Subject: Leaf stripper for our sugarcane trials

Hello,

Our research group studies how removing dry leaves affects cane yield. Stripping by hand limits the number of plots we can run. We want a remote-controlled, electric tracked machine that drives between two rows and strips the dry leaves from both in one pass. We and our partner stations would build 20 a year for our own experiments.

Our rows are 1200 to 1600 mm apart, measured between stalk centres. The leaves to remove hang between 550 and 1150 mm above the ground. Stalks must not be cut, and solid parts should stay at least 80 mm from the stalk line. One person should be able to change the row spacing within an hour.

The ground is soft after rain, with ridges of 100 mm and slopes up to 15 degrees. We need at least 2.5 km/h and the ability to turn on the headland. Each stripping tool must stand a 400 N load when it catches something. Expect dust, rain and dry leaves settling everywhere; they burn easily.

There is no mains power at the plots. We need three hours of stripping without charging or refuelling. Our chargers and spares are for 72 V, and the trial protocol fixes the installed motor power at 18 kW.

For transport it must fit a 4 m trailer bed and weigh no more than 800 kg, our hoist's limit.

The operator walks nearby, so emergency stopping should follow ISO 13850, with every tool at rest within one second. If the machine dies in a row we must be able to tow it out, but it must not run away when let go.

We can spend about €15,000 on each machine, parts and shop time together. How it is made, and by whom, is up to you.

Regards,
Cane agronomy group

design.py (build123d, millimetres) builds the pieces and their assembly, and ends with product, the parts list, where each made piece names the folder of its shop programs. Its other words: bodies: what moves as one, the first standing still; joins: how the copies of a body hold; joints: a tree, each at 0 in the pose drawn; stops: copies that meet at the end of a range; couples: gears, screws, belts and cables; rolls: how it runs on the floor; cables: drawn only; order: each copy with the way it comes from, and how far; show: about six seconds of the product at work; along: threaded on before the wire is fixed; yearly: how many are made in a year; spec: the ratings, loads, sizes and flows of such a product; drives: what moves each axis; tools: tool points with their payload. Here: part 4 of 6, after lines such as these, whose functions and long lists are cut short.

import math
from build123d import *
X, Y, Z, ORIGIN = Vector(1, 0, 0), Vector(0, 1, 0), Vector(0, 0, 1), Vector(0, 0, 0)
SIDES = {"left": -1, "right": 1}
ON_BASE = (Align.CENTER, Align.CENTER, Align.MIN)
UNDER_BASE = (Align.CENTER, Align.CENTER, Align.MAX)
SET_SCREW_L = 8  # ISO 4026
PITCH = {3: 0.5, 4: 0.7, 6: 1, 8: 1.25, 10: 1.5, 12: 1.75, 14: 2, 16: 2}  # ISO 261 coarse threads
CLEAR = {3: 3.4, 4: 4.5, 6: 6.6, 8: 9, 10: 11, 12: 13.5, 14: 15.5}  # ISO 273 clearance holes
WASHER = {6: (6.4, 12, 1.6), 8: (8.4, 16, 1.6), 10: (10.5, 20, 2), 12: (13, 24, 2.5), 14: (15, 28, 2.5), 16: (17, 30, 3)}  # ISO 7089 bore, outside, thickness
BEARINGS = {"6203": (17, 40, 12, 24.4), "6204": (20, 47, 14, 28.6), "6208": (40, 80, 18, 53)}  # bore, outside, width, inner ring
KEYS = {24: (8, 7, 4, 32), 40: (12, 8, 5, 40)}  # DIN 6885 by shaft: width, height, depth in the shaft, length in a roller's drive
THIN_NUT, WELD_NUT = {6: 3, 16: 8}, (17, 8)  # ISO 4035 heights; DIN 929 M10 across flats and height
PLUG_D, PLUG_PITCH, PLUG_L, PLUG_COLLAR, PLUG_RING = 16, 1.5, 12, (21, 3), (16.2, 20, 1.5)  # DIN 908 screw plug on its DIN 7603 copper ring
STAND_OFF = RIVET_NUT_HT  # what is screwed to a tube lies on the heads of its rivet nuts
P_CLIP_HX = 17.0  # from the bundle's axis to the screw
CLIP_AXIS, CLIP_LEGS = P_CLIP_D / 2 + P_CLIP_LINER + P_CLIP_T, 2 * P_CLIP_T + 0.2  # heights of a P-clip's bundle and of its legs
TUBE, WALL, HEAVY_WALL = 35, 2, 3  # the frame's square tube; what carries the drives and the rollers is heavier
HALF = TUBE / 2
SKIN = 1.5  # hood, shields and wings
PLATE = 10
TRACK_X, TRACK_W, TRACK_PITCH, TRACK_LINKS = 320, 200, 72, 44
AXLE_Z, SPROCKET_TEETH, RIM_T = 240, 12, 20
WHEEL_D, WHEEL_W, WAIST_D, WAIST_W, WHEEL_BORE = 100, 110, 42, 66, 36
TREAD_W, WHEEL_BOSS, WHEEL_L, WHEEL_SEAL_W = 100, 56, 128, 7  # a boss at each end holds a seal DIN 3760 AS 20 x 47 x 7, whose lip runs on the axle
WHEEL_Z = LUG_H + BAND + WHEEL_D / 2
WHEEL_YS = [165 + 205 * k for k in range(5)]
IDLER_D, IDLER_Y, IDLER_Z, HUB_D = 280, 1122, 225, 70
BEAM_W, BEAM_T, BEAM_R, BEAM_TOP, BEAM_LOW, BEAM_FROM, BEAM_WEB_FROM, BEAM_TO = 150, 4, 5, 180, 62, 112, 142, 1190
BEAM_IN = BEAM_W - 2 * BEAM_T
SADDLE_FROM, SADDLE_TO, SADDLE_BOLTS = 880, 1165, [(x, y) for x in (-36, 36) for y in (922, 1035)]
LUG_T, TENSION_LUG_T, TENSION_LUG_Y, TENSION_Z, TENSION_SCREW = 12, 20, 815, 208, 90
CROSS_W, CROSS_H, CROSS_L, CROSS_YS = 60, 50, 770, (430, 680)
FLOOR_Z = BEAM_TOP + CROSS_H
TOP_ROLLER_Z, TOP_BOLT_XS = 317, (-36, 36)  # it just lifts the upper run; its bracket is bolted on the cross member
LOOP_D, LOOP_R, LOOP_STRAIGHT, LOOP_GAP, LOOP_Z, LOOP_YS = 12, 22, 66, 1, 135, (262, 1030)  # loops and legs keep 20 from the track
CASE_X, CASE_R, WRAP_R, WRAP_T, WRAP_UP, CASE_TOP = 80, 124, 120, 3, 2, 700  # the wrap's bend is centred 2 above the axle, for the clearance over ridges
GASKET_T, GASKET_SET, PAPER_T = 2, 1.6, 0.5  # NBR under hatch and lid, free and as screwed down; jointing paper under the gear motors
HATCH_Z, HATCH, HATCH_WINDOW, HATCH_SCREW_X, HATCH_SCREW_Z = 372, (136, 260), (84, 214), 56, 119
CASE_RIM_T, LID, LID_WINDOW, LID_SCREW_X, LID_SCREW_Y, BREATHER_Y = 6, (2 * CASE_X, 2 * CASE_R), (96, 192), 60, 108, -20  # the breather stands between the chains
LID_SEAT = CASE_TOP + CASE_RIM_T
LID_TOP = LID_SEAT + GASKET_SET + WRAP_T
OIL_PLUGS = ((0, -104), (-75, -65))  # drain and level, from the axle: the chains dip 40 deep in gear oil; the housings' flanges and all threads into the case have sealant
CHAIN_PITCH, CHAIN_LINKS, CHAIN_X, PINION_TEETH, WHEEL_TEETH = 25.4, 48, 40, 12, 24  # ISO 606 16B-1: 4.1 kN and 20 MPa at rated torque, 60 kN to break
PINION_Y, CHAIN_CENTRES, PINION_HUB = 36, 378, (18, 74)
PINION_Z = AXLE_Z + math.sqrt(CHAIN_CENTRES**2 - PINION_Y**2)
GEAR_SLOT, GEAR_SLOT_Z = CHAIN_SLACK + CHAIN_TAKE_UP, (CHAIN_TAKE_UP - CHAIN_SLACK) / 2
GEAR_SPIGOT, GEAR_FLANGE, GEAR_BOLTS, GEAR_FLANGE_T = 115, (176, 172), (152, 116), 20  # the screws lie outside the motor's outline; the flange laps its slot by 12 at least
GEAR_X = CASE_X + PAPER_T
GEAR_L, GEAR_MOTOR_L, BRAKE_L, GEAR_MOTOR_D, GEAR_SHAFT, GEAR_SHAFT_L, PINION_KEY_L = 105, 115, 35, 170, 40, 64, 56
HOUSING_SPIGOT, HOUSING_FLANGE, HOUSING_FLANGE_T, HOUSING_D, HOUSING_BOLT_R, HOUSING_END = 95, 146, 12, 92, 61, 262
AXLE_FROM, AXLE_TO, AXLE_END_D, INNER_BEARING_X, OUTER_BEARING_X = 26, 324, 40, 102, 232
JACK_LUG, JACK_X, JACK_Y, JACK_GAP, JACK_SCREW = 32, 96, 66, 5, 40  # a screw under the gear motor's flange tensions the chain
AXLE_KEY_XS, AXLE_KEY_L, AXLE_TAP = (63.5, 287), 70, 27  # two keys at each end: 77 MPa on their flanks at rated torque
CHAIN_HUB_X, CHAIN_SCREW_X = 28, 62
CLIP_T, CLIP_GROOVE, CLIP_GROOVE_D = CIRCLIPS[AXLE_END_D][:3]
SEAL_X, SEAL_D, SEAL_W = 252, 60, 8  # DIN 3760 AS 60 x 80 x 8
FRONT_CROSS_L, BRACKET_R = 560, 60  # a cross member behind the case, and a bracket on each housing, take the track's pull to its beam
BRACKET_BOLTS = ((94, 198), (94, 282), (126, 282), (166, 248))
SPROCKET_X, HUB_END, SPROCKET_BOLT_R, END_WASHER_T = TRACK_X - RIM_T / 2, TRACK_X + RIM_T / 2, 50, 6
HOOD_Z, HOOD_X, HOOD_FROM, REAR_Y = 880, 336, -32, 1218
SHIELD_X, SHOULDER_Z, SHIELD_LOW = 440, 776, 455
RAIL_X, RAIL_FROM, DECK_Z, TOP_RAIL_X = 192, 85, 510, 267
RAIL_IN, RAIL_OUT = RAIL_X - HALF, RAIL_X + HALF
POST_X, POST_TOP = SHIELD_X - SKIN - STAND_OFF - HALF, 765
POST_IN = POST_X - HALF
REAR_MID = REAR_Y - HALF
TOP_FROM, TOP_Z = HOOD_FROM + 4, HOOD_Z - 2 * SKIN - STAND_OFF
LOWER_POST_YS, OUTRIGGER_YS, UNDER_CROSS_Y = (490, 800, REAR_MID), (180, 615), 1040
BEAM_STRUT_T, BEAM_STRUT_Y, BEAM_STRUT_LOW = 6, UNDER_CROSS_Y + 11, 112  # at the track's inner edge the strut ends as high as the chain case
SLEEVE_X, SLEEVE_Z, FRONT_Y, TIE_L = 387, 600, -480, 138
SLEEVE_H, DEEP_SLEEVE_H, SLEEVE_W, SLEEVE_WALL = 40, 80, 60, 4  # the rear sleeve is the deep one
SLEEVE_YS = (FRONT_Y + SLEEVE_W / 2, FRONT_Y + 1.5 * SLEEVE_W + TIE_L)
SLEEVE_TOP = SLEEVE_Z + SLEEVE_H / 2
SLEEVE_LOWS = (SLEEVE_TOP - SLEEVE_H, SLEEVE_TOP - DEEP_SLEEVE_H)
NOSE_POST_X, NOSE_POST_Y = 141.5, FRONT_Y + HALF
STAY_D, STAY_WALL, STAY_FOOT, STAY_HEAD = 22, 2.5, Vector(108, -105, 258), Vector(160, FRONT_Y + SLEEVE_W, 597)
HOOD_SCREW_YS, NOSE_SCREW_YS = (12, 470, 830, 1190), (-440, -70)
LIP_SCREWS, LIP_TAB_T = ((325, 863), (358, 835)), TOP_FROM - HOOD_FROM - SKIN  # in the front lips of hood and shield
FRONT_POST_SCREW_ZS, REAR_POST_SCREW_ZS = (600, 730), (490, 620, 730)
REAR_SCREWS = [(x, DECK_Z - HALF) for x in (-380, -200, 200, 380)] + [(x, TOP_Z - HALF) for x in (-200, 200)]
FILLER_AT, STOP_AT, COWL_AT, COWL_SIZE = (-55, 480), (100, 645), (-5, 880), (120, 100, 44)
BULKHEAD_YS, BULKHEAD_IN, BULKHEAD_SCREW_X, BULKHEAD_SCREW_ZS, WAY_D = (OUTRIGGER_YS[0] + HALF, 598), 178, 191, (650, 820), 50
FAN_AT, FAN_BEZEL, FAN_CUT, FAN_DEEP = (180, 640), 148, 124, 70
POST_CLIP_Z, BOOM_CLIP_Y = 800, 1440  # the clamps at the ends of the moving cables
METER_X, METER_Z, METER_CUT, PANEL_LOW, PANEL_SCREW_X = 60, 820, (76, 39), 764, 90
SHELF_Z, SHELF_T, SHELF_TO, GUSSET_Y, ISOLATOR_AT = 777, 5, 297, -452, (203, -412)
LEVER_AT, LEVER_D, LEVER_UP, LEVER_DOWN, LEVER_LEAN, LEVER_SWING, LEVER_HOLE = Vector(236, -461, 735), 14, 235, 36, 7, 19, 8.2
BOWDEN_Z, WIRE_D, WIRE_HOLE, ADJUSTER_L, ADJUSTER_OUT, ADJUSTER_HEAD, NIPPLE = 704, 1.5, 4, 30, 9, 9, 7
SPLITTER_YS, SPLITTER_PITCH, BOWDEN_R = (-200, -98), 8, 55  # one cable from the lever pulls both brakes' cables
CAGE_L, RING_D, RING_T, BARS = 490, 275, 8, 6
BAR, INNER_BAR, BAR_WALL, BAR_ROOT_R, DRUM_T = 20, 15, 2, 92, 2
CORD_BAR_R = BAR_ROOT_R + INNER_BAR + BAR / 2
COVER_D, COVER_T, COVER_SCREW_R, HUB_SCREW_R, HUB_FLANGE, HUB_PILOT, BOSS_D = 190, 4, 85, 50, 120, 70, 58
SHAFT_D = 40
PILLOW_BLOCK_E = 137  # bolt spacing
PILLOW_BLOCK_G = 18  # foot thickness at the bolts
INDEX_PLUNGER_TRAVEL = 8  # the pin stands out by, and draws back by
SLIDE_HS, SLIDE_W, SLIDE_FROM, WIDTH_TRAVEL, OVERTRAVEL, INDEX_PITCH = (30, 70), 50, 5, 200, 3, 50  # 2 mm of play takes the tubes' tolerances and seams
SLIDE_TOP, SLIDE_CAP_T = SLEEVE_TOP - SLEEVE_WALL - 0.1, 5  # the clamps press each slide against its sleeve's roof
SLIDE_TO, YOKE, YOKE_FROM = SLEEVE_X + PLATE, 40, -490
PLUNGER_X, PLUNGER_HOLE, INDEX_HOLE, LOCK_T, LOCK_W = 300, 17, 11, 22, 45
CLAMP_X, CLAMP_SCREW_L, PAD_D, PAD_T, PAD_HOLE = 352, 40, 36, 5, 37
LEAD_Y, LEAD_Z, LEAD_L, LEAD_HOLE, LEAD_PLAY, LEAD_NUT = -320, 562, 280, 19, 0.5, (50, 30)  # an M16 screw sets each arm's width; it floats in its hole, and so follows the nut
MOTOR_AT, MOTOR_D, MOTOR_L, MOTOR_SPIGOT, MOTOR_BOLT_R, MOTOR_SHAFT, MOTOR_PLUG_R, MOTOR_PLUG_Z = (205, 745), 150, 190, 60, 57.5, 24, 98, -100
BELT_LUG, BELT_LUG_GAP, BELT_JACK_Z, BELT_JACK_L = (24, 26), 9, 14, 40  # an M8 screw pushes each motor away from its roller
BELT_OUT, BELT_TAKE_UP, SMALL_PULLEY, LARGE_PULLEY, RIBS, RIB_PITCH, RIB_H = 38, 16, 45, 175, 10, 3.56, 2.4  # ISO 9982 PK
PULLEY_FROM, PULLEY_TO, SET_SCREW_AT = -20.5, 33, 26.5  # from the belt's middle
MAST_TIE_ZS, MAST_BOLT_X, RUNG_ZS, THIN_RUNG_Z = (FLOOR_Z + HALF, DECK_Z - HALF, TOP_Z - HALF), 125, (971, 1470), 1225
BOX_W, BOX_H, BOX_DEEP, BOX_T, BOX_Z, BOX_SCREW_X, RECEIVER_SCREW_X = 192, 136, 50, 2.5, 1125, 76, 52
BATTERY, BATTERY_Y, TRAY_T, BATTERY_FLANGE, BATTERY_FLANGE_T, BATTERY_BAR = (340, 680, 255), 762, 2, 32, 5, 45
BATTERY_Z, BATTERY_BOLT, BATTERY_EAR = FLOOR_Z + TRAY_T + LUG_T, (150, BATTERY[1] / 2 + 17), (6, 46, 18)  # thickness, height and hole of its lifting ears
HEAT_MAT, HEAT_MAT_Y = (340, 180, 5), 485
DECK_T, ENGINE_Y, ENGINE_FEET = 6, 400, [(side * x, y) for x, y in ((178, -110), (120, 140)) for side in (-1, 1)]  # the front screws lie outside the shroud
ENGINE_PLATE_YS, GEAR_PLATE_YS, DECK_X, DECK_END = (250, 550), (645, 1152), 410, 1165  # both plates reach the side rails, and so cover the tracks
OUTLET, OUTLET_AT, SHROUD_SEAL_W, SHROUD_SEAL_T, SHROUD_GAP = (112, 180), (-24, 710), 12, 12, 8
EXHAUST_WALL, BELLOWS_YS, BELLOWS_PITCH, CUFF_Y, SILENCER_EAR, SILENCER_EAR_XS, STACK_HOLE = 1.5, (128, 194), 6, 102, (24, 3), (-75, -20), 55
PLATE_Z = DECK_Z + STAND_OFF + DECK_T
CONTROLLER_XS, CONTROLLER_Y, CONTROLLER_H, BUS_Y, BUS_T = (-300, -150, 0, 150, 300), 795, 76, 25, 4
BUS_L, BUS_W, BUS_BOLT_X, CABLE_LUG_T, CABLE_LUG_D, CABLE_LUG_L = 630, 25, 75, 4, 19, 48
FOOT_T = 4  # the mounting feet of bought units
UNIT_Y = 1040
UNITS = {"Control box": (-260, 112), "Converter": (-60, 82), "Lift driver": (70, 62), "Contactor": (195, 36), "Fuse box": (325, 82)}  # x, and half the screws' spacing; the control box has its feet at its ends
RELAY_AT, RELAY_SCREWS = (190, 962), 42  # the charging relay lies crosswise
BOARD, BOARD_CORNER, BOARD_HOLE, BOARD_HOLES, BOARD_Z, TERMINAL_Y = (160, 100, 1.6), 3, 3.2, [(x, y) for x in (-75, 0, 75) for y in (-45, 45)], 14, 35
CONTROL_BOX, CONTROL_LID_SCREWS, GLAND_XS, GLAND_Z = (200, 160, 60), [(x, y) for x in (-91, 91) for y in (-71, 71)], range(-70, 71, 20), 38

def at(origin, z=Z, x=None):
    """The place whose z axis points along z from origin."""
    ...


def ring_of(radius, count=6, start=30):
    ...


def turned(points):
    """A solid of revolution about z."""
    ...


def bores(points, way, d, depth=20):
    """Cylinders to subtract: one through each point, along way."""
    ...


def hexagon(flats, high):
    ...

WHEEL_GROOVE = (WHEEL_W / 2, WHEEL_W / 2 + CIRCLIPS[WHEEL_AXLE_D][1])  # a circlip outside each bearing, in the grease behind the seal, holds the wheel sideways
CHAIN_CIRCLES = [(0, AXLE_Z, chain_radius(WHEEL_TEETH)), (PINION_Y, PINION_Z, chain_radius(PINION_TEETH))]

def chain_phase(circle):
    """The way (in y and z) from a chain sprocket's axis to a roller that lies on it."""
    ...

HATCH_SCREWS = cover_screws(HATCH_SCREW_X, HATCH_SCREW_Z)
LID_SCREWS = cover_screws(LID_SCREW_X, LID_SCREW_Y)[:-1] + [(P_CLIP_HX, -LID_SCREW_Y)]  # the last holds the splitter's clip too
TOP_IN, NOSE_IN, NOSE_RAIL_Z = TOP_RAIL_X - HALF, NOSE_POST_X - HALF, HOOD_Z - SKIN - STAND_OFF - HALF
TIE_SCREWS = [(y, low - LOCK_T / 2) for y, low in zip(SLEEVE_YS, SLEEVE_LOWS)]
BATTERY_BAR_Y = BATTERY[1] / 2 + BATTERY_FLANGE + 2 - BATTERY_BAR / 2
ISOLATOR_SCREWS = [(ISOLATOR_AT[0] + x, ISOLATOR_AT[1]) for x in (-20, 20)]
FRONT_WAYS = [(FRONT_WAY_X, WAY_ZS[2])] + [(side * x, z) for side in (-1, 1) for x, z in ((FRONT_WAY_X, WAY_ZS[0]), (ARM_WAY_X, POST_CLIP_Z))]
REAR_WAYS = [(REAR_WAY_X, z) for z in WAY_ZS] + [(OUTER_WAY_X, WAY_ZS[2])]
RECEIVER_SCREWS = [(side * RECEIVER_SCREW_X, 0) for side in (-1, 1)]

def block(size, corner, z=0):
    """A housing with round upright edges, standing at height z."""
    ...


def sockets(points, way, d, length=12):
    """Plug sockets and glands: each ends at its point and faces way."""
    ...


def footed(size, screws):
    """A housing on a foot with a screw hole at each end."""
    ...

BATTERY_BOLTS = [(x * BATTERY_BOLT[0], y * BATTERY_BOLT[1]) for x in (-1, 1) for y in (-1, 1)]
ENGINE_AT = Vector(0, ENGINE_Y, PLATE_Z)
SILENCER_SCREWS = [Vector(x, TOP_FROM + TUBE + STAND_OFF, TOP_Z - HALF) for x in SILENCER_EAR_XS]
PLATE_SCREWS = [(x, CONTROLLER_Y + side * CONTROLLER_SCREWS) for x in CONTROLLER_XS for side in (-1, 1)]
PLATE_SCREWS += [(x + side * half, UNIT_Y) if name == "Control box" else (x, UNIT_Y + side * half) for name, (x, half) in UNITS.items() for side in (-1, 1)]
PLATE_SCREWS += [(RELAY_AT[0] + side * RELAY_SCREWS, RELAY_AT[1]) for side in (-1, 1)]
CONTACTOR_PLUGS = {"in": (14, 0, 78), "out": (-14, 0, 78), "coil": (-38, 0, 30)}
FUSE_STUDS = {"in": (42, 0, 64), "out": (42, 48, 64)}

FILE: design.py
FUSE_GLANDS = {name: (x, -50, 64) for name, x in (("converter", -48), ("engine", -23), ("minus", 2), ("charger", 27))}


def make_contactor():
    with BuildPart() as unit:
        add(footed((54, 54, 62), UNITS["Contactor"][1]))
        add(sockets([CONTACTOR_PLUGS["in"], CONTACTOR_PLUGS["out"]], Z, 20, 16) + sockets([CONTACTOR_PLUGS["coil"]], -X, 11))
    return unit.part


RELAY_PLUGS = {"coil": (0, 22, 58), "in": (0, 2, 58), "out": (0, -20, 58)}
RELAY_PLACE = at((*RELAY_AT, PLATE_Z), Z, Y)


def make_charge_relay():
    with BuildPart() as unit:
        add(footed((46, 66, 46), RELAY_SCREWS))
        for name, place in RELAY_PLUGS.items():
            add(sockets([place], Z, 11 if name == "coil" else 18))
    return unit.part


def make_fuse_box():
    with BuildPart() as unit:
        add(footed((130, 140, 50), UNITS["Fuse box"][1]))
        add(sockets(FUSE_STUDS.values(), Z, 24, 14) + sockets(FUSE_GLANDS.values(), Z, 18, 14))
        with Locations((-18, 15)):  # the lid over the fuses
            add(block((80, 94, 6), 6, 49))
    return unit.part


FAN_PLUG = (-47, 47, -FAN_DEEP)


def make_filter_fan():
    """Bought. The louvred bezel lies on the panel's face, z = 0; two catches hold behind it."""
    body = FAN_CUT - 0.4
    with BuildPart() as fan:
        add(block((FAN_BEZEL, FAN_BEZEL, 8), 8))
        Box(body, body, 24, align=UNDER_BASE)
        add(block((112, 112, FAN_DEEP - 12), 8, 12 - FAN_DEEP))
        with Locations((0, 0, 5)):
            Cylinder(53, FAN_DEEP - 10, align=UNDER_BASE, mode=Mode.SUBTRACT)
        with Locations((0, 0, 14 - FAN_DEEP)):  # the motor, on the guard
            Cylinder(21, 35, align=ON_BASE)
        with GridLocations(56, 10, 2, 11):
            Box(50, 6, 20, mode=Mode.SUBTRACT)
        with BuildSketch(Plane.XY.offset(12 - FAN_DEEP)):
            for r in (51, 41, 31):
                Circle(r)
                Circle(r - 8, mode=Mode.SUBTRACT)
            with PolarLocations(0, 2, angular_range=180):
                Rectangle(FAN_CUT, 6, mode=Mode.SUBTRACT)
        extrude(amount=3, mode=Mode.SUBTRACT)
        with BuildSketch(Plane.XZ):
            for side in (-1, 1):
                Polygon(*[(side * (FAN_CUT / 2 + x), z) for x, z in ((-1, -SKIN), (0.5, -SKIN), (-1, -9))], align=None)
        extrude(amount=10, both=True)
        with Locations(*[(side * (FAN_CUT / 2 - 2.2), 0, -12) for side in (-1, 1)]):
            Box(1.6, FAN_CUT + 2, 21, mode=Mode.SUBTRACT)
        add(sockets([FAN_PLUG], -Z, 12))
    return fan.part


def make_control_box():
    w, d, high = CONTROL_BOX
    with BuildPart() as box:
        add(footed((d, w, high), UNITS["Control box"][1]), rotation=(0, 0, 90))
        add(block((w - 6, d - 6, high), 3, FOOT_T), mode=Mode.SUBTRACT)
        for places, top, size in ((CONTROL_LID_SCREWS, high, 4), (BOARD_HOLES, BOARD_Z, 3)):
            with Locations(*places):
                Cylinder(7 if size == 4 else 3.5, top, align=ON_BASE)
                with Locations(Z * top):
                    Cylinder(size / 2, 3 * size, align=UNDER_BASE, mode=Mode.SUBTRACT)
        glands = [(x, side * (d / 2 + 13), GLAND_Z) for x in GLAND_XS for side in (-1, 1)]
        for point in glands:
            add(sockets([point], Y * math.copysign(1, point[1]), 16))
        add(bores(glands, Y, 8, 34), mode=Mode.SUBTRACT)
    return box.part


def make_control_box_lid():
    with BuildPart() as lid:
        add(block((*CONTROL_BOX[:2], 4), 6))
        add(bores(CONTROL_LID_SCREWS, Z, CLEAR[4]), mode=Mode.SUBTRACT)
    return lid.part


def make_controller_board():
    with BuildPart() as board:
        add(block(BOARD, BOARD_CORNER))
        add(bores(BOARD_HOLES, Z, BOARD_HOLE), mode=Mode.SUBTRACT)
    return board.part


RECEIVER_PLUGS = ((-52, 22, 18.5), (30, -42, 18.5))


def make_receiver():
    with BuildPart() as unit:
        add(block((2 * RECEIVER_SCREW_X + 18, 22, FOOT_T), 5))
        add(block((84, 64, 32), 5))
        add(bores(RECEIVER_SCREWS, Z, CLEAR[6]), mode=Mode.SUBTRACT)
        add(sockets(RECEIVER_PLUGS[:1], -X, 9, 10) + sockets(RECEIVER_PLUGS[1:], -Y, 12, 10))
    return unit.part


def make_aerial():
    return turned([(0, -8), (3, -8), (3, 0), (11, 0), (11, 22), (5, 40), (3.5, 200, 1), (0, 200)])


def make_meter():
    """Bought. The bezel lies on the panel's face, z = 0; two catches hold behind it."""
    with BuildPart() as meter:
        add(block((79, 43, 4), 2))
        Box(METER_CUT[0] - 0.4, METER_CUT[1] - 0.4, 24, align=UNDER_BASE)
        with Locations(Z * 4):
            Box(66, 31, 2, align=UNDER_BASE, mode=Mode.SUBTRACT)
        with BuildSketch(Plane.XZ):
            for side in (-1, 1):
                Polygon(*[(side * (METER_CUT[0] / 2 + x), z) for x, z in ((-1, -SKIN), (0.5, -SKIN), (-1, -9))], align=None)
        extrude(amount=6, both=True)
        with Locations(*[(side * (METER_CUT[0] / 2 - 2.2), 0, -12) for side in (-1, 1)]):
            Box(1.6, 50, 21, mode=Mode.SUBTRACT)
    return meter.part


def make_meter_display():
    return block((40, 22, 1), 1, 2)


def make_stop_body():
    """The collar seats on z = 0; the contact block lies behind the panel."""
    return turned([(0, -47), (10, -47), (10, -14), (11, -13), (11, 0), (14.75, 0), (14.75, 11, 2), (8.05, 11), (8.05, -6), (0, -6)])


def make_stop_head():
    return turned([(0, -1), (8, -1), (8, 20), (17, 20), (20, 25), (20, 32), (14, 37.5), (0, 39)])


def make_panel_nut(d):
    with BuildPart() as nut:
        add(hexagon(d + 6, 6))
        Cylinder(d / 2, 20, mode=Mode.SUBTRACT)
    return nut.part


def make_charge_socket():
    return turned([(0, -35), (13, -35), (13, -15), (15, -14), (15, 0), (22, 0), (22, 4), (18, 4), (18, 18, 2), (0, 18)])


ISOLATOR_PLUGS, ISOLATOR_AUXILIARY = ((-14, 0, -57), (14, 0, -57)), (-39, 0, -25)


def make_isolator():
    """Its face lies under the shelf at z = 0; the shaft's tube rises beside the nose."""
    with BuildPart() as switch:
        add(block((54, 54, 45), 6, -45))
        add(turned([(0, -1), (9, -1), (9, 128), (6.05, 128), (6.05, 104.1), (7.55, 104.1), (7.55, 100), (0, 100)]))
        add(sockets(ISOLATOR_PLUGS, -Z, 20) + sockets([ISOLATOR_AUXILIARY], -X, 11))
        with Locations(*[(x - ISOLATOR_AT[0], 0) for x, _ in ISOLATOR_SCREWS]):
            Cylinder(3, 10, align=UNDER_BASE, mode=Mode.SUBTRACT)
    return switch.part


def make_isolator_knob():
    with BuildPart() as knob:
        add(turned([(0, 100), (7.5, 100), (7.5, 104), (6, 104), (6, 129), (13, 133), (13, 162, 2), (0, 162)]))
        with Locations(Z * 148):
            with PolarLocations(0, 2, angular_range=180):
                Cylinder(6.5, 44, rotation=(0, 90, 0))
    return knob.part


# ================================================================ Where each copy stands, what holds it, and the order of assembly
PLACES, BODIES, JOINS, JOINTS, COUPLES, STOPS, DRIVES, ORDER = {}, {"frame": []}, [], [], [], [], [], []


def put(piece, place, body="frame", **joins):
    """Places one more copy of a piece, joins it to the copies named (weld=[...], press=[...]), and gives its name."""
    PLACES.setdefault(piece, []).append(place)
    name = f"{piece}-{len(PLACES[piece])}"
    BODIES.setdefault(body, []).append(name)
    JOINS.extend([name, other, kind] for kind, others in joins.items() for other in others)
    return name


def step(steps, names, way=None, travel=60, path=None):
    """The next step of an assembly: these copies come in from way, or backward along path."""
    names = [names] if isinstance(names, str) else list(names)
    steps.append({"put": names} | ({"path": [list(p) for p in path]} if path else {"from": list(Vector(way).normalized()), "travel": travel} if way is not None else {}))
    return names[0] if len(names) == 1 else names


def group(steps, name, own_steps, way=None, travel=60, path=None):
    """What own_steps builds aside goes in as one."""
    steps.append({"group": name, "steps": own_steps})
    step(steps, "@" + name, way, travel, path)


def fasten(steps, piece, points, way, body="frame", travel=40):
    """Screws, nuts or washers that seat at points and come from way."""
    return step(steps, [put(piece, at(p, way), body) for p in points], way, travel)


def set_rivet_nuts(steps, seats, body="frame"):
    """seats: (tube, point on its face, way out). The nuts are set once the weldment is coated."""
    for way in (Z, -Z, X, -X, Y, -Y):
        nuts = [put("Rivet nut", at(point, out), body, crimp=[tube_name]) for tube_name, point, out in seats if out == way]
        if nuts:
            step(steps, nuts, way, 20)


def clinch(steps, sheet, points, way, body="frame"):
    """Clinch nuts, pressed into the side of a sheet that faces way."""
    step(steps, [put("Clinch nut", at(p, way), body, press=[sheet]) for p in points], way, 10)


def fit_cable_clamp(place, body="frame", steps=ORDER, aside=None):
    """aside: the way by which its screw comes, where it cannot come straight."""
    out = spot(place, Z) - place.position
    _, liner = step(steps, [put("P-clip band", place, body), put("P-clip liner", place, body)], out, 30)
    step(steps, put("Washer M6", place * Pos(P_CLIP_HX, 0, CLIP_LEGS), body), spot(place, X) - place.position, 20)
    step(steps, put("Cap screw M6x20", at(spot(place, (P_CLIP_HX, 0, CLIP_LEGS + WASHER[6][2])), out), body), out, 30, aside and [out * 50, aside])
    return liner


def hinge(name, on, point, axis, **more):
    JOINTS.append({"name": name, "type": "hinge", "on": on, "moves": name, "at": list(point), "axis": list(axis)} | more)


def slide(name, on, point, axis, travel, **more):
    JOINTS.append({"name": name, "type": "slide", "on": on, "moves": name, "at": list(point), "axis": list(axis), "range": [0, travel]} | more)


def V(x, y, z):
    return Vector(x, y, z)


def spot(place, point):
    """Where a point of a piece lies once the piece is placed."""
    return (place * Pos(point)).position


def weld_chassis():
    steps, parts, seats = [], {}, []

    def weld(piece, place, to, way=Z, travel=60):
        return step(steps, put(piece, place, weld=to), way if steps else None, travel)

    front = weld("Cross member", at((-CROSS_L / 2, CROSS_YS[0], FLOOR_Z - CROSS_H / 2), X, Z), [])
    for s in (-1, 1):
        step(steps, [put("Weld nut", at((s * TRACK_X + x, CROSS_YS[0], FLOOR_Z - HEAVY_WALL), -Z), weld=[front]) for x in TOP_BOLT_XS], path=[Z * -5, X * (s * 150)])
    lower = {s: weld("Lower rail", at((s * RAIL_X, RAIL_FROM, FLOOR_Z + HALF), Y), [front]) for s in (-1, 1)}
    crosses = [front, weld("Cross member", at((-CROSS_L / 2, CROSS_YS[1], FLOOR_Z - CROSS_H / 2), X, Z), lower.values(), -Z)]
    under = weld("Under cross", at((-RAIL_OUT, UNDER_CROSS_Y, FLOOR_Z - HALF), X), lower.values(), -Z)
    lower_cross = weld("Lower cross", at((-RAIL_IN, REAR_MID, FLOOR_Z + HALF), X), lower.values())
    tray = weld("Battery tray", at((0, BATTERY_Y, FLOOR_Z + TRAY_T / 2)), crosses + [under])
    for s in (-1, 1):
        weld("Battery bar", at((0, BATTERY_Y + s * BATTERY_BAR_Y, BATTERY_Z - LUG_T / 2), Z, X * s), [tray, *lower.values()])
    for s in (-1, 1):
        beam = parts["beam", s] = weld("Track beam", at((s * TRACK_X, 0, BEAM_TOP)), crosses, -Z)
        weld("Beam strut", at((0, BEAM_STRUT_Y, 0), Y * -s, X * s), [under, beam], -Z)
        step(steps, [put("Weld nut", at((s * TRACK_X + x, y, BEAM_TOP - BEAM_T), -Z), weld=[beam]) for x, y in SADDLE_BOLTS], -Z)
        weld("Tension lug", at((s * TRACK_X, TENSION_LUG_Y + TENSION_LUG_T / 2, BEAM_TOP), -Y), [beam])
        for y in LOOP_YS:
            weld("Lashing loop", at((s * (TRACK_X + (BEAM_W + LOOP_D) / 2), y, LOOP_Z), Z, Y), [beam], X * s)
    case_steps = []
    wrap = step(case_steps, put("Case wrap", at((0, 0, AXLE_Z))))
    clinch(case_steps, wrap, [V(x, WRAP_T - WRAP_R, HATCH_Z + z) for x, z in HATCH_SCREWS], Y)
    case = {s: step(case_steps, put("Case side", at((s * (CASE_X - PLATE / 2), 0, AXLE_Z), X), weld=[wrap]), X * s) for s in (-1, 1)}
    step(case_steps, put("Case rim", at(Z * (CASE_TOP + CASE_RIM_T / 2)), weld=[wrap, *case.values()]), Z)
    stay_lugs = {s: step(case_steps, put("Stay lug", at((s * CASE_X, STAY_FOOT.Y + PLATE / 2, STAY_FOOT.Z), -Y, X * s), weld=[case[s]]), X * s) for s in (-1, 1)}
    for s in (-1, 1):
        step(case_steps, put("Case stub", at((s * CASE_X, RAIL_FROM + HALF, FLOOR_Z + HALF), X * s), weld=[case[s], lower[s]]), X * s)
        step(case_steps, put("Jack lug", at((s * (CASE_X + JACK_LUG / 2), JACK_Y, PINION_Z - GEAR_FLANGE[1] / 2 - JACK_GAP - LUG_T / 2), Z, X * s), weld=[case[s]]), X * s)
    group(steps, "chain case", case_steps, -Y, 100)
    tied = [*case.values(), *lower.values(), parts["beam", -1], parts["beam", 1]]
    front_cross = weld("Front cross", at((-FRONT_CROSS_L / 2, CASE_R + CROSS_W / 2, FLOOR_Z - CROSS_H / 2), X), tied, X, FRONT_CROSS_L + 150)
    for s in (-1, 1):
        weld("Axle cheek", at((s * (RAIL_OUT + LUG_T / 2), 0, 0), X), [front_cross, lower[s]])
    posts = {s: [weld("Lower post", at((s * RAIL_X, y, FLOOR_Z + TUBE)), [lower[s]]) for y in LOWER_POST_YS] for s in (-1, 1)}
    rear = weld("Rear cross", at((-POST_IN, REAR_MID, DECK_Z - HALF), X), [posts[-1][-1], posts[1][-1]])
    rails, tops, walls, deck_rails = {}, {}, {}, []
    for s in (-1, 1):
        deck = weld("Deck cross", at((s * CASE_X, HALF, DECK_Z - HALF), X * s), [case[s]], X * s)
        inner = weld("Inner rail", at((s * RAIL_X, TUBE, DECK_Z - HALF), Y, Z), [deck, rear, *posts[s][:2]])
        outriggers = [weld("Outrigger", at((s * RAIL_OUT, y, DECK_Z - HALF), X * s), [inner], X * s) for y in OUTRIGGER_YS]
        side = weld("Side rail", at((s * POST_X, TUBE, DECK_Z - HALF), Y), outriggers, X * s)
        for piece, y, on, zs in (("Front post", HALF, deck, FRONT_POST_SCREW_ZS), ("Rear post", REAR_MID, rear, REAR_POST_SCREW_ZS)):
            post = weld(piece, at((s * POST_X, y, SHIELD_LOW), Z, X * s), [on, side], X * s)
            seats += [(post, V(s * (POST_X + HALF), y, z), X * s) for z in zs]
        tops[s] = [weld(piece, at((s * TOP_RAIL_X, y, DECK_Z), Z, X * -s), [on]) for piece, y, on in (("Clip post", OUTRIGGER_YS[0], outriggers[0]), ("Top post", REAR_MID, rear))]
        seats += [(inner, V(s * RAIL_X, y, DECK_Z), Z) for y in ENGINE_PLATE_YS + GEAR_PLATE_YS]
        own = []
        wall = step(own, put("Side bulkhead", at((0, BULKHEAD_YS[1] + SKIN / 2, 0), Y * -s, X * s), weld=[outriggers[1], inner, side]))
        clinch(own, wall, [V(s * BULKHEAD_SCREW_X, BULKHEAD_YS[1], z) for z in BULKHEAD_SCREW_ZS], -Y)
        group(steps, f"bulkhead {(s + 3) // 2}", own, Z)
        walls[s], deck_rails = wall, deck_rails + [inner, side]
    front_wall = weld("Front bulkhead", at((0, BULKHEAD_YS[0] + SKIN / 2, 0), -Y), [tops[-1][0], tops[1][0], *deck_rails], Y)
    for s in (-1, 1):
        rails[s] = weld("Top rail", at((s * TOP_RAIL_X, TOP_FROM, TOP_Z - HALF), Y, Z), [*tops[s], walls[s], front_wall])
        seats += [(rails[s], V(s * TOP_RAIL_X, y, TOP_Z), Z) for y in HOOD_SCREW_YS]
    top_front = weld("Top front cross", at((-TOP_IN, TOP_FROM + HALF, TOP_Z - HALF), X), rails.values())
    seats += [(top_front, screw - Y * STAND_OFF, Y) for screw in SILENCER_SCREWS]
    for side, s in SIDES.items():
        own = []
        tab = step(own, put("Lip tab", at((0, TOP_FROM - LIP_TAB_T / 2, 0), Y * -s, X * s), weld=[rails[s]]))
        clinch(own, tab, [V(s * x, TOP_FROM, z) for x, z in LIP_SCREWS], Y)
        group(steps, f"{side} lip tab", own, -Y)
    top_rear = weld("Top rear cross", at((-TOP_IN, REAR_MID, TOP_Z - HALF), X), rails.values())
    step(steps, [put("Mast bush", at((s * MAST_BOLT_X, REAR_Y, z), -Y), weld=[cross]) for cross, z in zip((lower_cross, rear, top_rear), MAST_TIE_ZS) for s in (-1, 1)], Y)
    seats += [(top_rear if z > DECK_Z else rear, V(x, REAR_Y, z), Y) for x, z in REAR_SCREWS]
    ties = [weld("Tie", at((s * (CASE_X + HALF), SLEEVE_YS[1] + SLEEVE_W / 2, SLEEVE_Z), Y), [case[s]], X * s) for s in (-1, 1)]
    rear_sleeve = weld("Rear sleeve", at((-SLEEVE_X, SLEEVE_YS[1], SLEEVE_TOP - DEEP_SLEEVE_H / 2), X, -Z), ties, -Y)
    ties = parts["tie", -1], parts["tie", 1] = [weld("Tie", at((s * (CASE_X + HALF), FRONT_Y + SLEEVE_W, SLEEVE_Z), Y), [rear_sleeve], -Y) for s in (-1, 1)]
    front_sleeve = weld("Front sleeve", at((-SLEEVE_X, SLEEVE_YS[0], SLEEVE_Z), X, -Z), ties, -Y)
    nose_posts, nose_rails = {}, []
    for s in (-1, 1):
        foot, head = (V(s * p.X, p.Y, p.Z) for p in (STAY_FOOT, STAY_HEAD))
        way = (head - foot).normalized()
        weld("Stay", at(foot, way, -Y + way * way.Y), [stay_lugs[s], front_sleeve], X * s, 80)
        parts["blocks", s] = [weld(piece, at((s * SLEEVE_X, y, z), Z, X * s), [on], -Z) for piece, (y, z), on in zip(("Clamp block", "Lock block"), TIE_SCREWS, (front_sleeve, rear_sleeve))]
        nose_posts[s] = weld("Nose post" if s < 0 else "Lever post", at((s * NOSE_POST_X, NOSE_POST_Y, SLEEVE_TOP)), [front_sleeve])
        nose_rails.append(weld("Nose rail", at((s * NOSE_POST_X, FRONT_Y, NOSE_RAIL_Z), Y, Z), [nose_posts[s], top_front]))
        seats += [(nose_rails[-1], V(s * NOSE_POST_X, y, NOSE_RAIL_Z + HALF), Z) for y in NOSE_SCREW_YS]
    nose_cross = weld("Nose cross", at((-NOSE_IN, NOSE_POST_Y, NOSE_RAIL_Z), X, -Y), nose_rails)
    seats += [(nose_cross, V(s * PANEL_SCREW_X, FRONT_Y, NOSE_RAIL_Z), -Y) for s in (-1, 1)]
    seats.append((nose_posts[1], V(NOSE_IN, NOSE_POST_Y, BOWDEN_Z), -X))
    gusset = parts["gusset"] = weld("Lever gusset", at((0, GUSSET_Y + SHELF_T / 2, 0), -Y), [nose_posts[1]], X)
    parts["shelf"] = weld("Lever shelf", at((0, 0, SHELF_Z + SHELF_T / 2)), [nose_posts[1], gusset], X)
    group(ORDER, "chassis", steps)
    set_rivet_nuts(ORDER, seats)
    step(ORDER, [put("Large grommet", at((x, BULKHEAD_YS[0], z), Y), snap=[front_wall]) for x, z in FRONT_WAYS], Y, 20)
    step(ORDER, [put("Large grommet", at((s * x, BULKHEAD_YS[1], z), Y), snap=[walls[s]]) for s in (-1, 1) for x, z in REAR_WAYS], Y, 20)
    step(ORDER, put("Shroud seal", at((OUTLET_AT[0], BULKHEAD_YS[0] + SKIN + SHROUD_SEAL_T / 2, OUTLET_AT[1]), Y), glue=[front_wall]), Y, 20)
    for s in (-1, 1):
        step(ORDER, put("Rivet nut", at((s * TOP_IN, OUTRIGGER_YS[0], POST_CLIP_Z - P_CLIP_HX), X * -s), crimp=[tops[s][0]]), path=[X * (-s * 30), Z * 200])
        fit_cable_clamp(at((s * (TOP_IN - STAND_OFF), OUTRIGGER_YS[0], POST_CLIP_Z), X * -s, -Z), aside=Z * 200)
    return parts

def fit_wheel(name, centre, steps, wheel, path):
    """Bearings, axle, circlips and seals go into a wheel; it is bolted between the legs of its channel."""
    width = BEARINGS["6204"][2]
    for s in (-1, 1):
        seat = at(centre + X * (s * (WHEEL_W / 2 - width)), X * s)
        step(steps, [put("Wheel bearing outer", seat, name, press=[wheel]), put("Wheel bearing inner", seat)], X * s, 30)
    axle = step(steps, put("Wheel axle", at(centre, X)), X, BEAM_IN)
    for s in (-1, 1):
        step(steps, put("Wheel circlip", at(centre + X * (s * WHEEL_GROOVE[0]), X * s), snap=[axle]), X * s, 30)
        step(steps, put("Wheel seal", at(centre + X * (s * (WHEEL_L / 2 - WHEEL_SEAL_W)), X * s), name, press=[wheel]), X * s, 30)
    group(ORDER, name, steps, path=path)
    for s in (-1, 1):
        fasten(ORDER, "Bolt M12x25", [centre + X * (s * BEAM_W / 2)], X * s, travel=26)
    hinge(name, "frame", centre, X)


def fit_running_gear(side, s):
    x = s * TRACK_X
    steps = []
    saddle = step(steps, put("Idler saddle", at((x, 0, BEAM_TOP))))
    step(steps, put("Push plate", at((x, SADDLE_FROM + LUG_T / 2, BEAM_TOP + BEAM_T), -Y), weld=[saddle]), Z)
    group(ORDER, f"{side} saddle", steps, Z)
    fasten(ORDER, "Washer M10", [V(x + dx, y, BEAM_TOP + BEAM_T) for dx, y in SADDLE_BOLTS], Z)
    fasten(ORDER, "Bolt M10x22", [V(x + dx, y, BEAM_TOP + BEAM_T + WASHER[10][2]) for dx, y in SADDLE_BOLTS], Z)
    steps = []
    step(steps, put("Tension screw", at((x, SADDLE_FROM - TENSION_SCREW, TENSION_Z), -Y)))
    fasten(steps, "Thin nut M16", [V(x, TENSION_LUG_Y - THIN_NUT[16], TENSION_Z)], Y, travel=90)
    group(ORDER, f"{side} tension screw", steps, path=[(0, TENSION_LUG_Y - SADDLE_FROM - 1, 0), (s * 120, 0, 0)])
    step(ORDER, put("Top bracket", at((x, CROSS_YS[0], FLOOR_Z))), path=[Z * 5, X * (s * 250)])
    fasten(ORDER, "Bolt M10x16", [V(x + dx, CROSS_YS[0], FLOOR_Z + BEAM_T) for dx in TOP_BOLT_XS], Z)
    wheels = {}
    for name, centre, path in [(f"{side} road wheel {k + 1}", V(x, y, WHEEL_Z), [(0, 0, -90)]) for k, y in enumerate(WHEEL_YS)] + [(f"{side} top roller", V(x, CROSS_YS[0], TOP_ROLLER_Z), [(0, -100, 0)])]:
        steps = []
        wheels[name] = step(steps, put("Road wheel", at(centre, X), name))
        fit_wheel(name, centre, steps, wheels[name], path)
    name, centre, steps = f"{side} idler", V(x, IDLER_Y, IDLER_Z), []
    hub = step(steps, put("Idler hub", at(centre, X * -s), name))
    wheels[name] = step(steps, put("Idler disc", at(centre, X), name, weld=[hub]), X * -s, 80)
    fit_wheel(name, centre, steps, hub, [(0, 230, 0)])
    return wheels


def fit_track_drive(side, s, wheels):
    name, rotor, out, axle_at = f"{side} track", f"{side} track motor", X * s, V(0, 0, AXLE_Z)
    turning = at(axle_at, out, -Z)
    chain_wheel = step(ORDER, put("Chain wheel", turning, name), path=[out * -31, Z * (HATCH_Z - AXLE_Z), out * -28.5, Y * -700])
    steps, fixed = [], at(axle_at, out, Z)
    housing = step(steps, put("Axle housing", fixed))
    axle = put("Drive axle", turning, name)
    for x, way in ((OUTER_BEARING_X, out), (INNER_BEARING_X, -out)):
        seat = fixed * Pos(0, 0, x)
        step(steps, [put("Axle bearing outer", seat, press=[housing]), put("Axle bearing inner", seat, name, press=[axle])], way, 120)
        if way == out:
            step(steps, axle, -out, 260)
    step(steps, put("Axle seal", fixed * Pos(0, 0, SEAL_X), press=[housing]), out, 80)
    step(steps, put("Circlip", turning * Pos(0, 0, INNER_BEARING_X - CLIP_T), name, snap=[axle]), -out, 90)
    for x, end in zip(AXLE_KEY_XS, (-out, out)):
        for turn, way in ((0, -Z), (180, Z)):
            step(steps, put("Key 12x8x70", turning * Pos(0, 0, x) * Rot(0, 0, turn), name), path=[way * 5.5, end * 90])
    group(ORDER, f"{side} axle", steps, out, 400)
    fasten(ORDER, "Bolt M10x22", [spot(fixed, (x, y, CASE_X + HOUSING_FLANGE_T)) for x, y in ring_of(HOUSING_BOLT_R)], out, travel=25)
    fasten(ORDER, "Set screw M8x8", [axle_at + out * CHAIN_SCREW_X + Z * (AXLE_END_D / 2 + KEYS[AXLE_END_D][1] - KEYS[AXLE_END_D][2] + SET_SCREW_L)], Z, name, 20)
    cheek_x = RAIL_OUT + LUG_T
    step(ORDER, put("Axle bracket", at(out * (cheek_x + PLATE / 2), X)), out, 200)
    for piece, x in (("Washer M12", PLATE), ("Bolt M12x22", PLATE + WASHER[12][2])):
        fasten(ORDER, piece, [V(s * (cheek_x + x), y, z) for y, z in BRACKET_BOLTS], out, travel=30)
    for piece, x in (("Plug ring", 0), ("Oil plug", PLUG_RING[2])):
        fasten(ORDER, piece, [V(s * (CASE_X + x), y, AXLE_Z + z) for y, z in OIL_PLUGS], out, travel=20)
    step(ORDER, put("Sprocket hub", turning, name), out, 90)
    sprocket = step(ORDER, put("Sprocket", turning * Pos(0, 0, SPROCKET_X), name), out, 120)
    fasten(ORDER, "Bolt M12x35", [spot(turning, (x, y, HUB_END)) for x, y in ring_of(SPROCKET_BOLT_R)], out, name)
    fasten(ORDER, "End washer", [axle_at + out * HUB_END], out, name)
    fasten(ORDER, "Bolt M12x35", [axle_at + out * (HUB_END + END_WASHER_T)], out, name)

    pinion_at, steps = V(0, PINION_Y, PINION_Z), []
    key_way, flange, way_out = chain_phase(CHAIN_CIRCLES[1]), at(pinion_at + out * GEAR_X, out, Y), [out * (GEAR_SHAFT_L + 1), Z * 60, Y * -150, out * 400]
    step(ORDER, put("Gear gasket", at(pinion_at + out * (CASE_X + PAPER_T / 2) + Z * GEAR_SLOT_Z, out, Y)), path=way_out)
    motor, shaft = step(steps, [put("Gear motor", flange), put("Gear motor shaft", at(flange.position, out, key_way), rotor)])
    pinion_place = at(pinion_at, out, key_way)
    pinion = step(steps, put("Chain pinion", pinion_place, rotor), -out, 70)
    fasten(steps, "Set screw M8x8", [spot(pinion_place, (0, GEAR_SHAFT / 2 + SET_SCREW_L, CHAIN_SCREW_X))], out.cross(key_way), rotor)
    group(ORDER, f"{side} gear motor", steps, path=way_out)
    for y, aside in ((-1, -70), (1, 20)):
        screws = [flange.position + V(0, y * GEAR_BOLTS[0] / 2, z * GEAR_BOLTS[1] / 2 + GEAR_SLOT_Z) for z in (-1, 1)]
        for piece, x in (("Washer M10", GEAR_FLANGE_T), ("Screw M10x35", GEAR_FLANGE_T + WASHER[10][2])):
            step(ORDER, [put(piece, at(p + out * x, out)) for p in screws], path=[out * 40, Y * aside, out * 400])
    chain, track = put("Chain", at(out * CHAIN_X, X)), put("Track", at(out * TRACK_X, X))
    steps, foot = [], V(s * JACK_X, JACK_Y, PINION_Z - GEAR_FLANGE[1] / 2)
    step(steps, put(f"Bolt M10x{JACK_SCREW}", at(foot - Z * JACK_SCREW, -Z, Y)))
    step(steps, put("Nut M10", at(foot - Z * (JACK_GAP + LUG_T), -Z, Y)), Z, 45)
    group(ORDER, f"{side} jack screw", steps, path=[Z * -40, Y * 120])
    ORDER.append({"put": [track], "in_place": "wound"})  # it is endless, and is levered on while the idler is drawn back
    hinge(name, "frame", axle_at + out * TRACK_X, X)
    hinge(rotor, "frame", pinion_at + out * CHAIN_X, X)
    COUPLES.append({"follows": rotor, "drive": name, "between": [pinion, chain_wheel], "belt": chain})
    COUPLES.extend({"follows": joint, "drive": name, "between": [wheel, sprocket], "belt": track} for joint, wheel in wheels.items())
    DRIVES.append({"joint": name, "by": [motor, shaft], "rated": 400, "peak": 700, "speed": 360, "brake": True})
    MOTORS[name] = flange
    return chain


def close_case(chains):
    ORDER.extend({"put": [chain], "in_place": "opened"} for chain in chains)
    face = -WRAP_R - GASKET_SET - WRAP_T
    step(ORDER, put("Hatch gasket", at((0, -WRAP_R - GASKET_T / 2, HATCH_Z), -Y)), -Y, 20)
    step(ORDER, put("Case hatch", at((0, face + WRAP_T / 2, HATCH_Z), -Y)), -Y, 20)
    fasten(ORDER, "Screw M6x12", [V(x, face, HATCH_Z + z) for x, z in HATCH_SCREWS], -Y, travel=15)
    step(ORDER, put("Lid gasket", at(Z * (LID_SEAT + GASKET_T / 2))), Z, 20)
    steps = []
    lid = step(steps, put("Case lid", at(Z * (LID_TOP - WRAP_T / 2))))
    step(steps, put("Weld nut", at((0, BREATHER_Y, LID_TOP)), weld=[lid]), Z)
    fasten(steps, "Breather", [V(0, BREATHER_Y, LID_TOP + WELD_NUT[1])], Z)
    group(ORDER, "case lid", steps, Z)
    fasten(ORDER, "Screw M6x12", [V(x, y, LID_TOP) for x, y in LID_SCREWS[:-1]], Z)


def fit_supply():
    step(ORDER, put("Battery", at((0, BATTERY_Y, BATTERY_Z))), Z, 700)
    fasten(ORDER, "Bolt M10x16", [V(x, BATTERY_Y + y, BATTERY_Z + BATTERY_FLANGE_T) for x, y in BATTERY_BOLTS], Z)
    steps = []
    floor = step(steps, put("Engine plate", at(Z * (PLATE_Z - DECK_T / 2))))
    step(steps, put("Heat mat", at((0, HEAT_MAT_Y, PLATE_Z - DECK_T), -Z), glue=[floor]), -Z)
    group(ORDER, "engine plate", steps, path=[Z * 10, X * -900])
    fasten(ORDER, "Screw M6x20", [V(s * RAIL_X, y, PLATE_Z) for s in (-1, 1) for y in ENGINE_PLATE_YS], Z)
    step(ORDER, [put(piece, at(ORIGIN)) for piece in ("Silencer", "Silencer jacket")], path=[Y * 25, Z * 300])
    fasten(ORDER, "Screw M6x20", [screw + Y * SILENCER_EAR[1] for screw in SILENCER_SCREWS], Y)
    units = (("Range extender", ENGINE_AT), ("Engine shroud", ENGINE_AT), ("Fuel tank", ENGINE_AT), ("Filler well", (*FILLER_AT, HOOD_Z - SKIN)), ("Exhaust header", ORIGIN), ("Header sleeve", ORIGIN))
    step(ORDER, [put(piece, at(point)) for piece, point in units], path=[Y * 115, Z * 400])
    fasten(ORDER, "Screw M6x10", [V(x, ENGINE_Y + y, PLATE_Z + FOOT_T) for x, y in ENGINE_FEET], Z, travel=15)
    step(ORDER, put("Middle bulkhead", at((0, BULKHEAD_YS[1] + 1.5 * SKIN, 0), -Y)), path=[Y * 5, Z * 400])
    fasten(ORDER, "Screw M6x10", [V(s * BULKHEAD_SCREW_X, BULKHEAD_YS[1] + 2 * SKIN, z) for s in (-1, 1) for z in BULKHEAD_SCREW_ZS], Y)
    steps = []
    step(steps, put("Equipment plate", at(Z * (PLATE_Z - DECK_T / 2))))
    step(steps, [put("Motor controller", at((x, CONTROLLER_Y, PLATE_Z))) for x in CONTROLLER_XS] + [put(name, at((x, UNIT_Y, PLATE_Z))) for name, (x, _) in UNITS.items()], Z, 100)
    step(steps, put("Charge relay", RELAY_PLACE), Z)
    fasten(steps, "Screw M6x10", [V(x, y, PLATE_Z + FOOT_T) for x, y in PLATE_SCREWS], Z)
    bars = {}
    for name, s in (("minus", -1), ("plus", 1)):
        own, under = [], V(s * BUS_BOLT_X, CONTROLLER_Y + s * BUS_Y, PLATE_Z + CONTROLLER_H)
        bars[s] = step(own, put("Busbar", at((0, under.Y, under.Z + BUS_T / 2), Z, X * s)))
        fasten(own, "Bolt M10x25", [under], -Z)
        step(own, put("Cable lug", at(under + Z * BUS_T, Z, Y * s)), Z)
        for piece, z in (("Washer M10", 0), ("Lock nut M10", WASHER[10][2])):
            fasten(own, piece, [under + Z * (BUS_T + CABLE_LUG_T + z)], Z)
        group(steps, f"{name} busbar", own, Z)
    fasten(steps, "Screw M6x12", [V(x, CONTROLLER_Y + s * BUS_Y, PLATE_Z + CONTROLLER_H + BUS_T) for x in CONTROLLER_XS for s in (-1, 1)], Z)
    step(steps, [put("Busbar cover", at((0, CONTROLLER_Y + s * BUS_Y, PLATE_Z + CONTROLLER_H), Z, X * s), snap=[bar]) for s, bar in bars.items()], Z)
    box = V(UNITS["Control box"][0], UNIT_Y, PLATE_Z)
    step(steps, put("Controller board", at(box + Z * BOARD_Z)), Z)
    fasten(steps, "Screw M3x8", [box + V(x, y, BOARD_Z + BOARD[2]) for x, y in BOARD_HOLES], Z, travel=60)
    step(steps, put("Control box lid", at(box + Z * CONTROL_BOX[2])), Z)
    fasten(steps, "Screw M4x12", [box + V(x, y, CONTROL_BOX[2] + 4) for x, y in CONTROL_LID_SCREWS], Z)
    group(ORDER, "equipment plate", steps, path=[Z * 10, X * -900])
    fasten(ORDER, "Screw M6x20", [V(s * RAIL_X, y, PLATE_Z) for s in (-1, 1) for y in GEAR_PLATE_YS], Z)


WIRE_WAY = X.rotate(Axis.Y, LEVER_LEAN)
WIRE_END = LEVER_AT + V(LEVER_D / 2, 0, BOWDEN_Z - LEVER_AT.Z).rotate(Axis.Y, LEVER_LEAN)  # where its nipple seats in the lever
ADJUSTER_AT = V(NOSE_IN - STAND_OFF - ADJUSTER_OUT, NOSE_POST_Y, BOWDEN_Z)
SPLITTER_Z = LID_TOP + CLIP_AXIS


def fit_hand_controls(chassis):
    lean = Z.rotate(Axis.Y, LEVER_LEAN)
    lever = step(ORDER, put("Brake lever", at(LEVER_AT, lean, Y.cross(lean)), "brake lever"), lean, 100)
    step(ORDER, put("Washer M8", at((LEVER_AT.X, GUSSET_Y, LEVER_AT.Z), -Y)), X, 80)
    fasten(ORDER, "Bolt M8x35", [LEVER_AT - Y * (LEVER_D / 2 + 0.3)], -Y)
    fasten(ORDER, "Lock nut M8", [V(LEVER_AT.X, GUSSET_Y + SHELF_T, LEVER_AT.Z)], Y, travel=20)
    steps = []
    step(steps, put("Cable adjuster", at(ADJUSTER_AT, -X)))
    step(steps, put("Thin nut M6", at(ADJUSTER_AT + X * ADJUSTER_OUT, -X)), X, ADJUSTER_L)
    group(ORDER, "brake adjuster", steps, -X, ADJUSTER_L)
    fasten(ORDER, "Cable nipple", [WIRE_END], WIRE_WAY, "brake lever", 20)
    liner = fit_cable_clamp(at((0, -LID_SCREW_Y, LID_TOP)))
    step(ORDER, put("Cable splitter", at((0, SPLITTER_YS[0], SPLITTER_Z), Y), clamp=[liner]), -Y, 40)
    hinge("brake lever", "frame", LEVER_AT, -Y, range=[0, LEVER_SWING], holds_by="hand")
    STOPS.extend({"joint": "brake lever", "at": angle, "between": [lever, chassis["shelf"]]} for angle in (0, LEVER_SWING))
    place = at((*ISOLATOR_AT, SHELF_Z))
    step(ORDER, [put("Isolator", place), put("Isolator knob", place, "isolator")], Y, 60)
    fasten(ORDER, "Screw M6x12", [V(x, y, SHELF_Z + SHELF_T) for x, y in ISOLATOR_SCREWS], Z, travel=20)
    hinge("isolator", "frame", place.position, Z, range=[0, 90], holds_by=["Isolator-1", "Isolator knob-1"])


def build_cage(steps, place, body):
    """Rings, drum and bars are welded; a cover with its hub is screwed to each end."""
    axis = spot(place, Z) - place.position
    root = step(steps, put("End ring", place, body))
    drum = step(steps, put("Drum", place * Pos(0, 0, RING_T), body, weld=[root]), axis)
    rings = [root, step(steps, put("End ring", place * Pos(0, 0, CAGE_L - RING_T), body, weld=[drum]), axis)]
    for piece, radius in (("Inner bar", BAR_ROOT_R + INNER_BAR / 2), ("Cord bar", CORD_BAR_R)):
        step(steps, [put(piece, place * Rot(0, 0, 360 * k / BARS) * Pos(radius, 0, 0) * Rot(0, 0, 90), body, weld=rings) for k in range(BARS)], axis, CAGE_L + 20)
    for k, (hub, end, way) in enumerate((("Root hub", place * Rot(180, 0, 0), -axis), ("Nose hub", place * Pos(0, 0, CAGE_L), axis))):
        cover = []
        step(cover, put(hub, end, body))
        step(cover, put("Cage cover", end, body), way)
        fasten(cover, "Screw M6x12", [spot(end, (x, y, COVER_T)) for x, y in ring_of(HUB_SCREW_R)], way, body)
        group(steps, f"{body} cover {k + 1}", cover, way, 100)
        fasten(steps, "Screw M6x12", [spot(end, (x, y, COVER_T)) for x, y in ring_of(COVER_SCREW_R)], way, body)
    CAGES[body] = place


def fit_pillow_block(steps, place, on, turning, path):
    """The two grub screws of its inner ring hold the shaft, round and lengthwise."""
    step(steps, [put("Pillow block housing", place, on), put("Pillow block outer ring", place, on), put("Pillow block inner ring", place, turning)], path=path)


def bolt_pillow_blocks(steps, feet, along, on, length, under):
    points = [foot + along * (s * PILLOW_BLOCK_E / 2) for foot in feet for s in (-1, 1)]
    fasten(steps, "Washer M14", [p + Z * PILLOW_BLOCK_G for p in points], Z, on)
    fasten(steps, f"Bolt M14x{length}", [p + Z * (PILLOW_BLOCK_G + WASHER[14][2]) for p in points], Z, on, length + 2)
    fasten(steps, "Lock nut M14", [p - Z * under for p in points], -Z, on, 25)


CLAMPS, LEAD_TURN = ("front clamp", "clamp"), 360 / PITCH[16]  # degrees of the width screw for a millimetre
NUTS_SLACK = {f"{name} nut": 180 for name in CLAMPS}
UNLOCKED = {"index pin": INDEX_PLUNGER_TRAVEL} | {name: 360 for name in CLAMPS}


def belt_lug_place(face, out, jack_way):
    """The lug stands on the motor's side of its plate, toward jack_way from the motor."""
    return at(face + jack_way * (MOTOR_D / 2 + BELT_LUG_GAP + PLATE / 2), jack_way, -out)


def fit_belt_drive(steps, name, on, flange, motor_path, jack_way, large, pulley_path, belt, rating):
    """The motor's shaft points along the z of flange, and the roller's pulley lies at large."""
    rotor, face = f"{name} motor", flange.position
    out, (large_piece, large_place) = spot(flange, Z) - face, large
    motor, shaft = step(steps, [put("Roller motor", flange, on), put("Roller motor shaft", flange, rotor)], path=motor_path)
    for piece, z in (("Washer M8", PLATE), ("Bolt M8x25", PLATE + WASHER[8][2])):
        fasten(steps, piece, [spot(flange, (x, y, z)) for x, y in ring_of(MOTOR_BOLT_R, 4, 45)], out, on, 27)
    pulleys = []
    for piece, place, path, bore, body in (("Motor pulley", flange * Pos(0, 0, BELT_OUT), [out * 54], MOTOR_SHAFT, rotor), (large_piece, large_place, pulley_path, SHAFT_D, name)):
        pulleys.append(step(steps, put(piece, place, body), path=path))
        fasten(steps, "Set screw M6x8", [spot(place, (0, bore / 2 + SET_SCREW_L, SET_SCREW_AT))], spot(place, Y) - place.position, body, 20)
    belt = put(belt, at(face + out * BELT_OUT, out, large_place.position - face - out * BELT_OUT), on)
    steps.append({"put": [belt], "in_place": "wound"})  # it is endless, and is laid on while the motor is slid in
    own, tip = [], face - out * BELT_JACK_Z + jack_way * (MOTOR_D / 2)
    step(own, put(f"Bolt M8x{BELT_JACK_L}", at(tip + jack_way * BELT_JACK_L, jack_way, out), on))
    step(own, put("Nut M8", at(tip + jack_way * (BELT_LUG_GAP + PLATE), jack_way, out), on), -jack_way, 30)
    group(steps, f"{name} jack screw", own, path=[jack_way * 50, Z * 300])
    hinge(name, on, large_place.position, out)
    hinge(rotor, on, face, out)
    COUPLES.append({"follows": rotor, "drive": name, "between": pulleys, "belt": belt})
    DRIVES.append({"joint": name, "by": [motor, shaft]} | rating)
    MOTORS[name] = flange


def fit_clamps(side, s, blocks):
    """Screws, lock nuts and pads go in before the arm does."""
    pads = []
    for name, y, low, high, block in zip(CLAMPS, SLEEVE_YS, SLEEVE_LOWS, SLIDE_HS, blocks):
        name, tip, steps = f"{side} {name}", V(s * CLAMP_X, y, SLIDE_TOP - high - PAD_T), []
        screw = step(steps, put(f"Bolt M12x{CLAMP_SCREW_L}", at(tip - Z * CLAMP_SCREW_L, -Z), name))
        nut = step(steps, put("Nut M12", at((tip.X, y, low - LOCK_T), -Z), f"{name} nut"), Z, CLAMP_SCREW_L)
        group(ORDER, name, steps, -Z, 30)
        pads.append(step(ORDER, put("Clamp pad", at(tip)), path=[Z * PAD_T, X * (s * 70)]))
        hinge(name, "frame", tip, -Z, type="screw", pitch=PITCH[12], range=[0, 20 * 360], after={f"{name} nut": 180}, holds_by=[screw, nut], comes_out=True)
        hinge(f"{name} nut", name, tip, -Z, type="screw", pitch=PITCH[12], range=[0, 360], holds_by=[nut, block])
    return pads


def fit_width_setting(side, s, nut, slides, pads, inner_tie):
    """The screw moves the arm, the plunger finds the same widths again, and two clamp screws take out the slides' play."""
    arm, screw, out, steps = f"{side} width", f"{side} width screw", X * s, []
    on_axis, washer, travel = lambda x: V(s * x, LEAD_Y, LEAD_Z), WASHER[16][2], WIDTH_TRAVEL + OVERTRAVEL
    step(steps, put("Sleeve tie", at(out * (SLEEVE_X + PLATE / 2), X)))
    fasten(steps, "Washer M16", [on_axis(SLIDE_TO + LEAD_PLAY)], out, screw)
    spindle = fasten(steps, "Width screw", [on_axis(SLIDE_TO + LEAD_PLAY + washer)], out, screw, LEAD_L + 10)
    fasten(steps, "Washer M16", [on_axis(SLEEVE_X)], -out, screw, LEAD_L)
    collar = [fasten(steps, "Thin nut M16", [on_axis(SLEEVE_X - washer - k * THIN_NUT[16])], -out, screw, LEAD_L) for k in range(2)]  # locked against each other
    group(ORDER, screw, steps, out, LEAD_L + 10)
    fasten(ORDER, "Screw M10x25", [V(s * SLIDE_TO, y, z) for y, z in TIE_SCREWS], out)
    plunger = at((s * PLUNGER_X, SLEEVE_YS[1], SLEEVE_LOWS[1] - LOCK_T), -Z)
    body, pin = step(ORDER, [put("Index plunger body", plunger), put("Index plunger pin", plunger, f"{side} index pin")], -Z, 40)
    slide(f"{side} index pin", "frame", plunger.position, -Z, INDEX_PLUNGER_TRAVEL, holds_by=[body, pin])
    freed = {f"{side} {lock}": to for lock, to in (NUTS_SLACK | UNLOCKED).items()}
    slide(arm, "frame", V(s * SLEEVE_X, SLEEVE_YS[0], SLEEVE_Z), out, travel, after=freed, holds_by=[pads[0], slides[0]])
    hinge(screw, "frame", on_axis(SLEEVE_X), -out, range=[0, travel * LEAD_TURN], after=freed, holds_by=[spindle, nut])
    COUPLES.append({"follows": arm, "drive": screw, "ratio": 1 / LEAD_TURN, "between": [nut, spindle]})
    STOPS.extend([{"joint": arm, "at": 0, "between": [nut, inner_tie]}, {"joint": arm, "at": travel, "between": [nut, collar[1]]}])
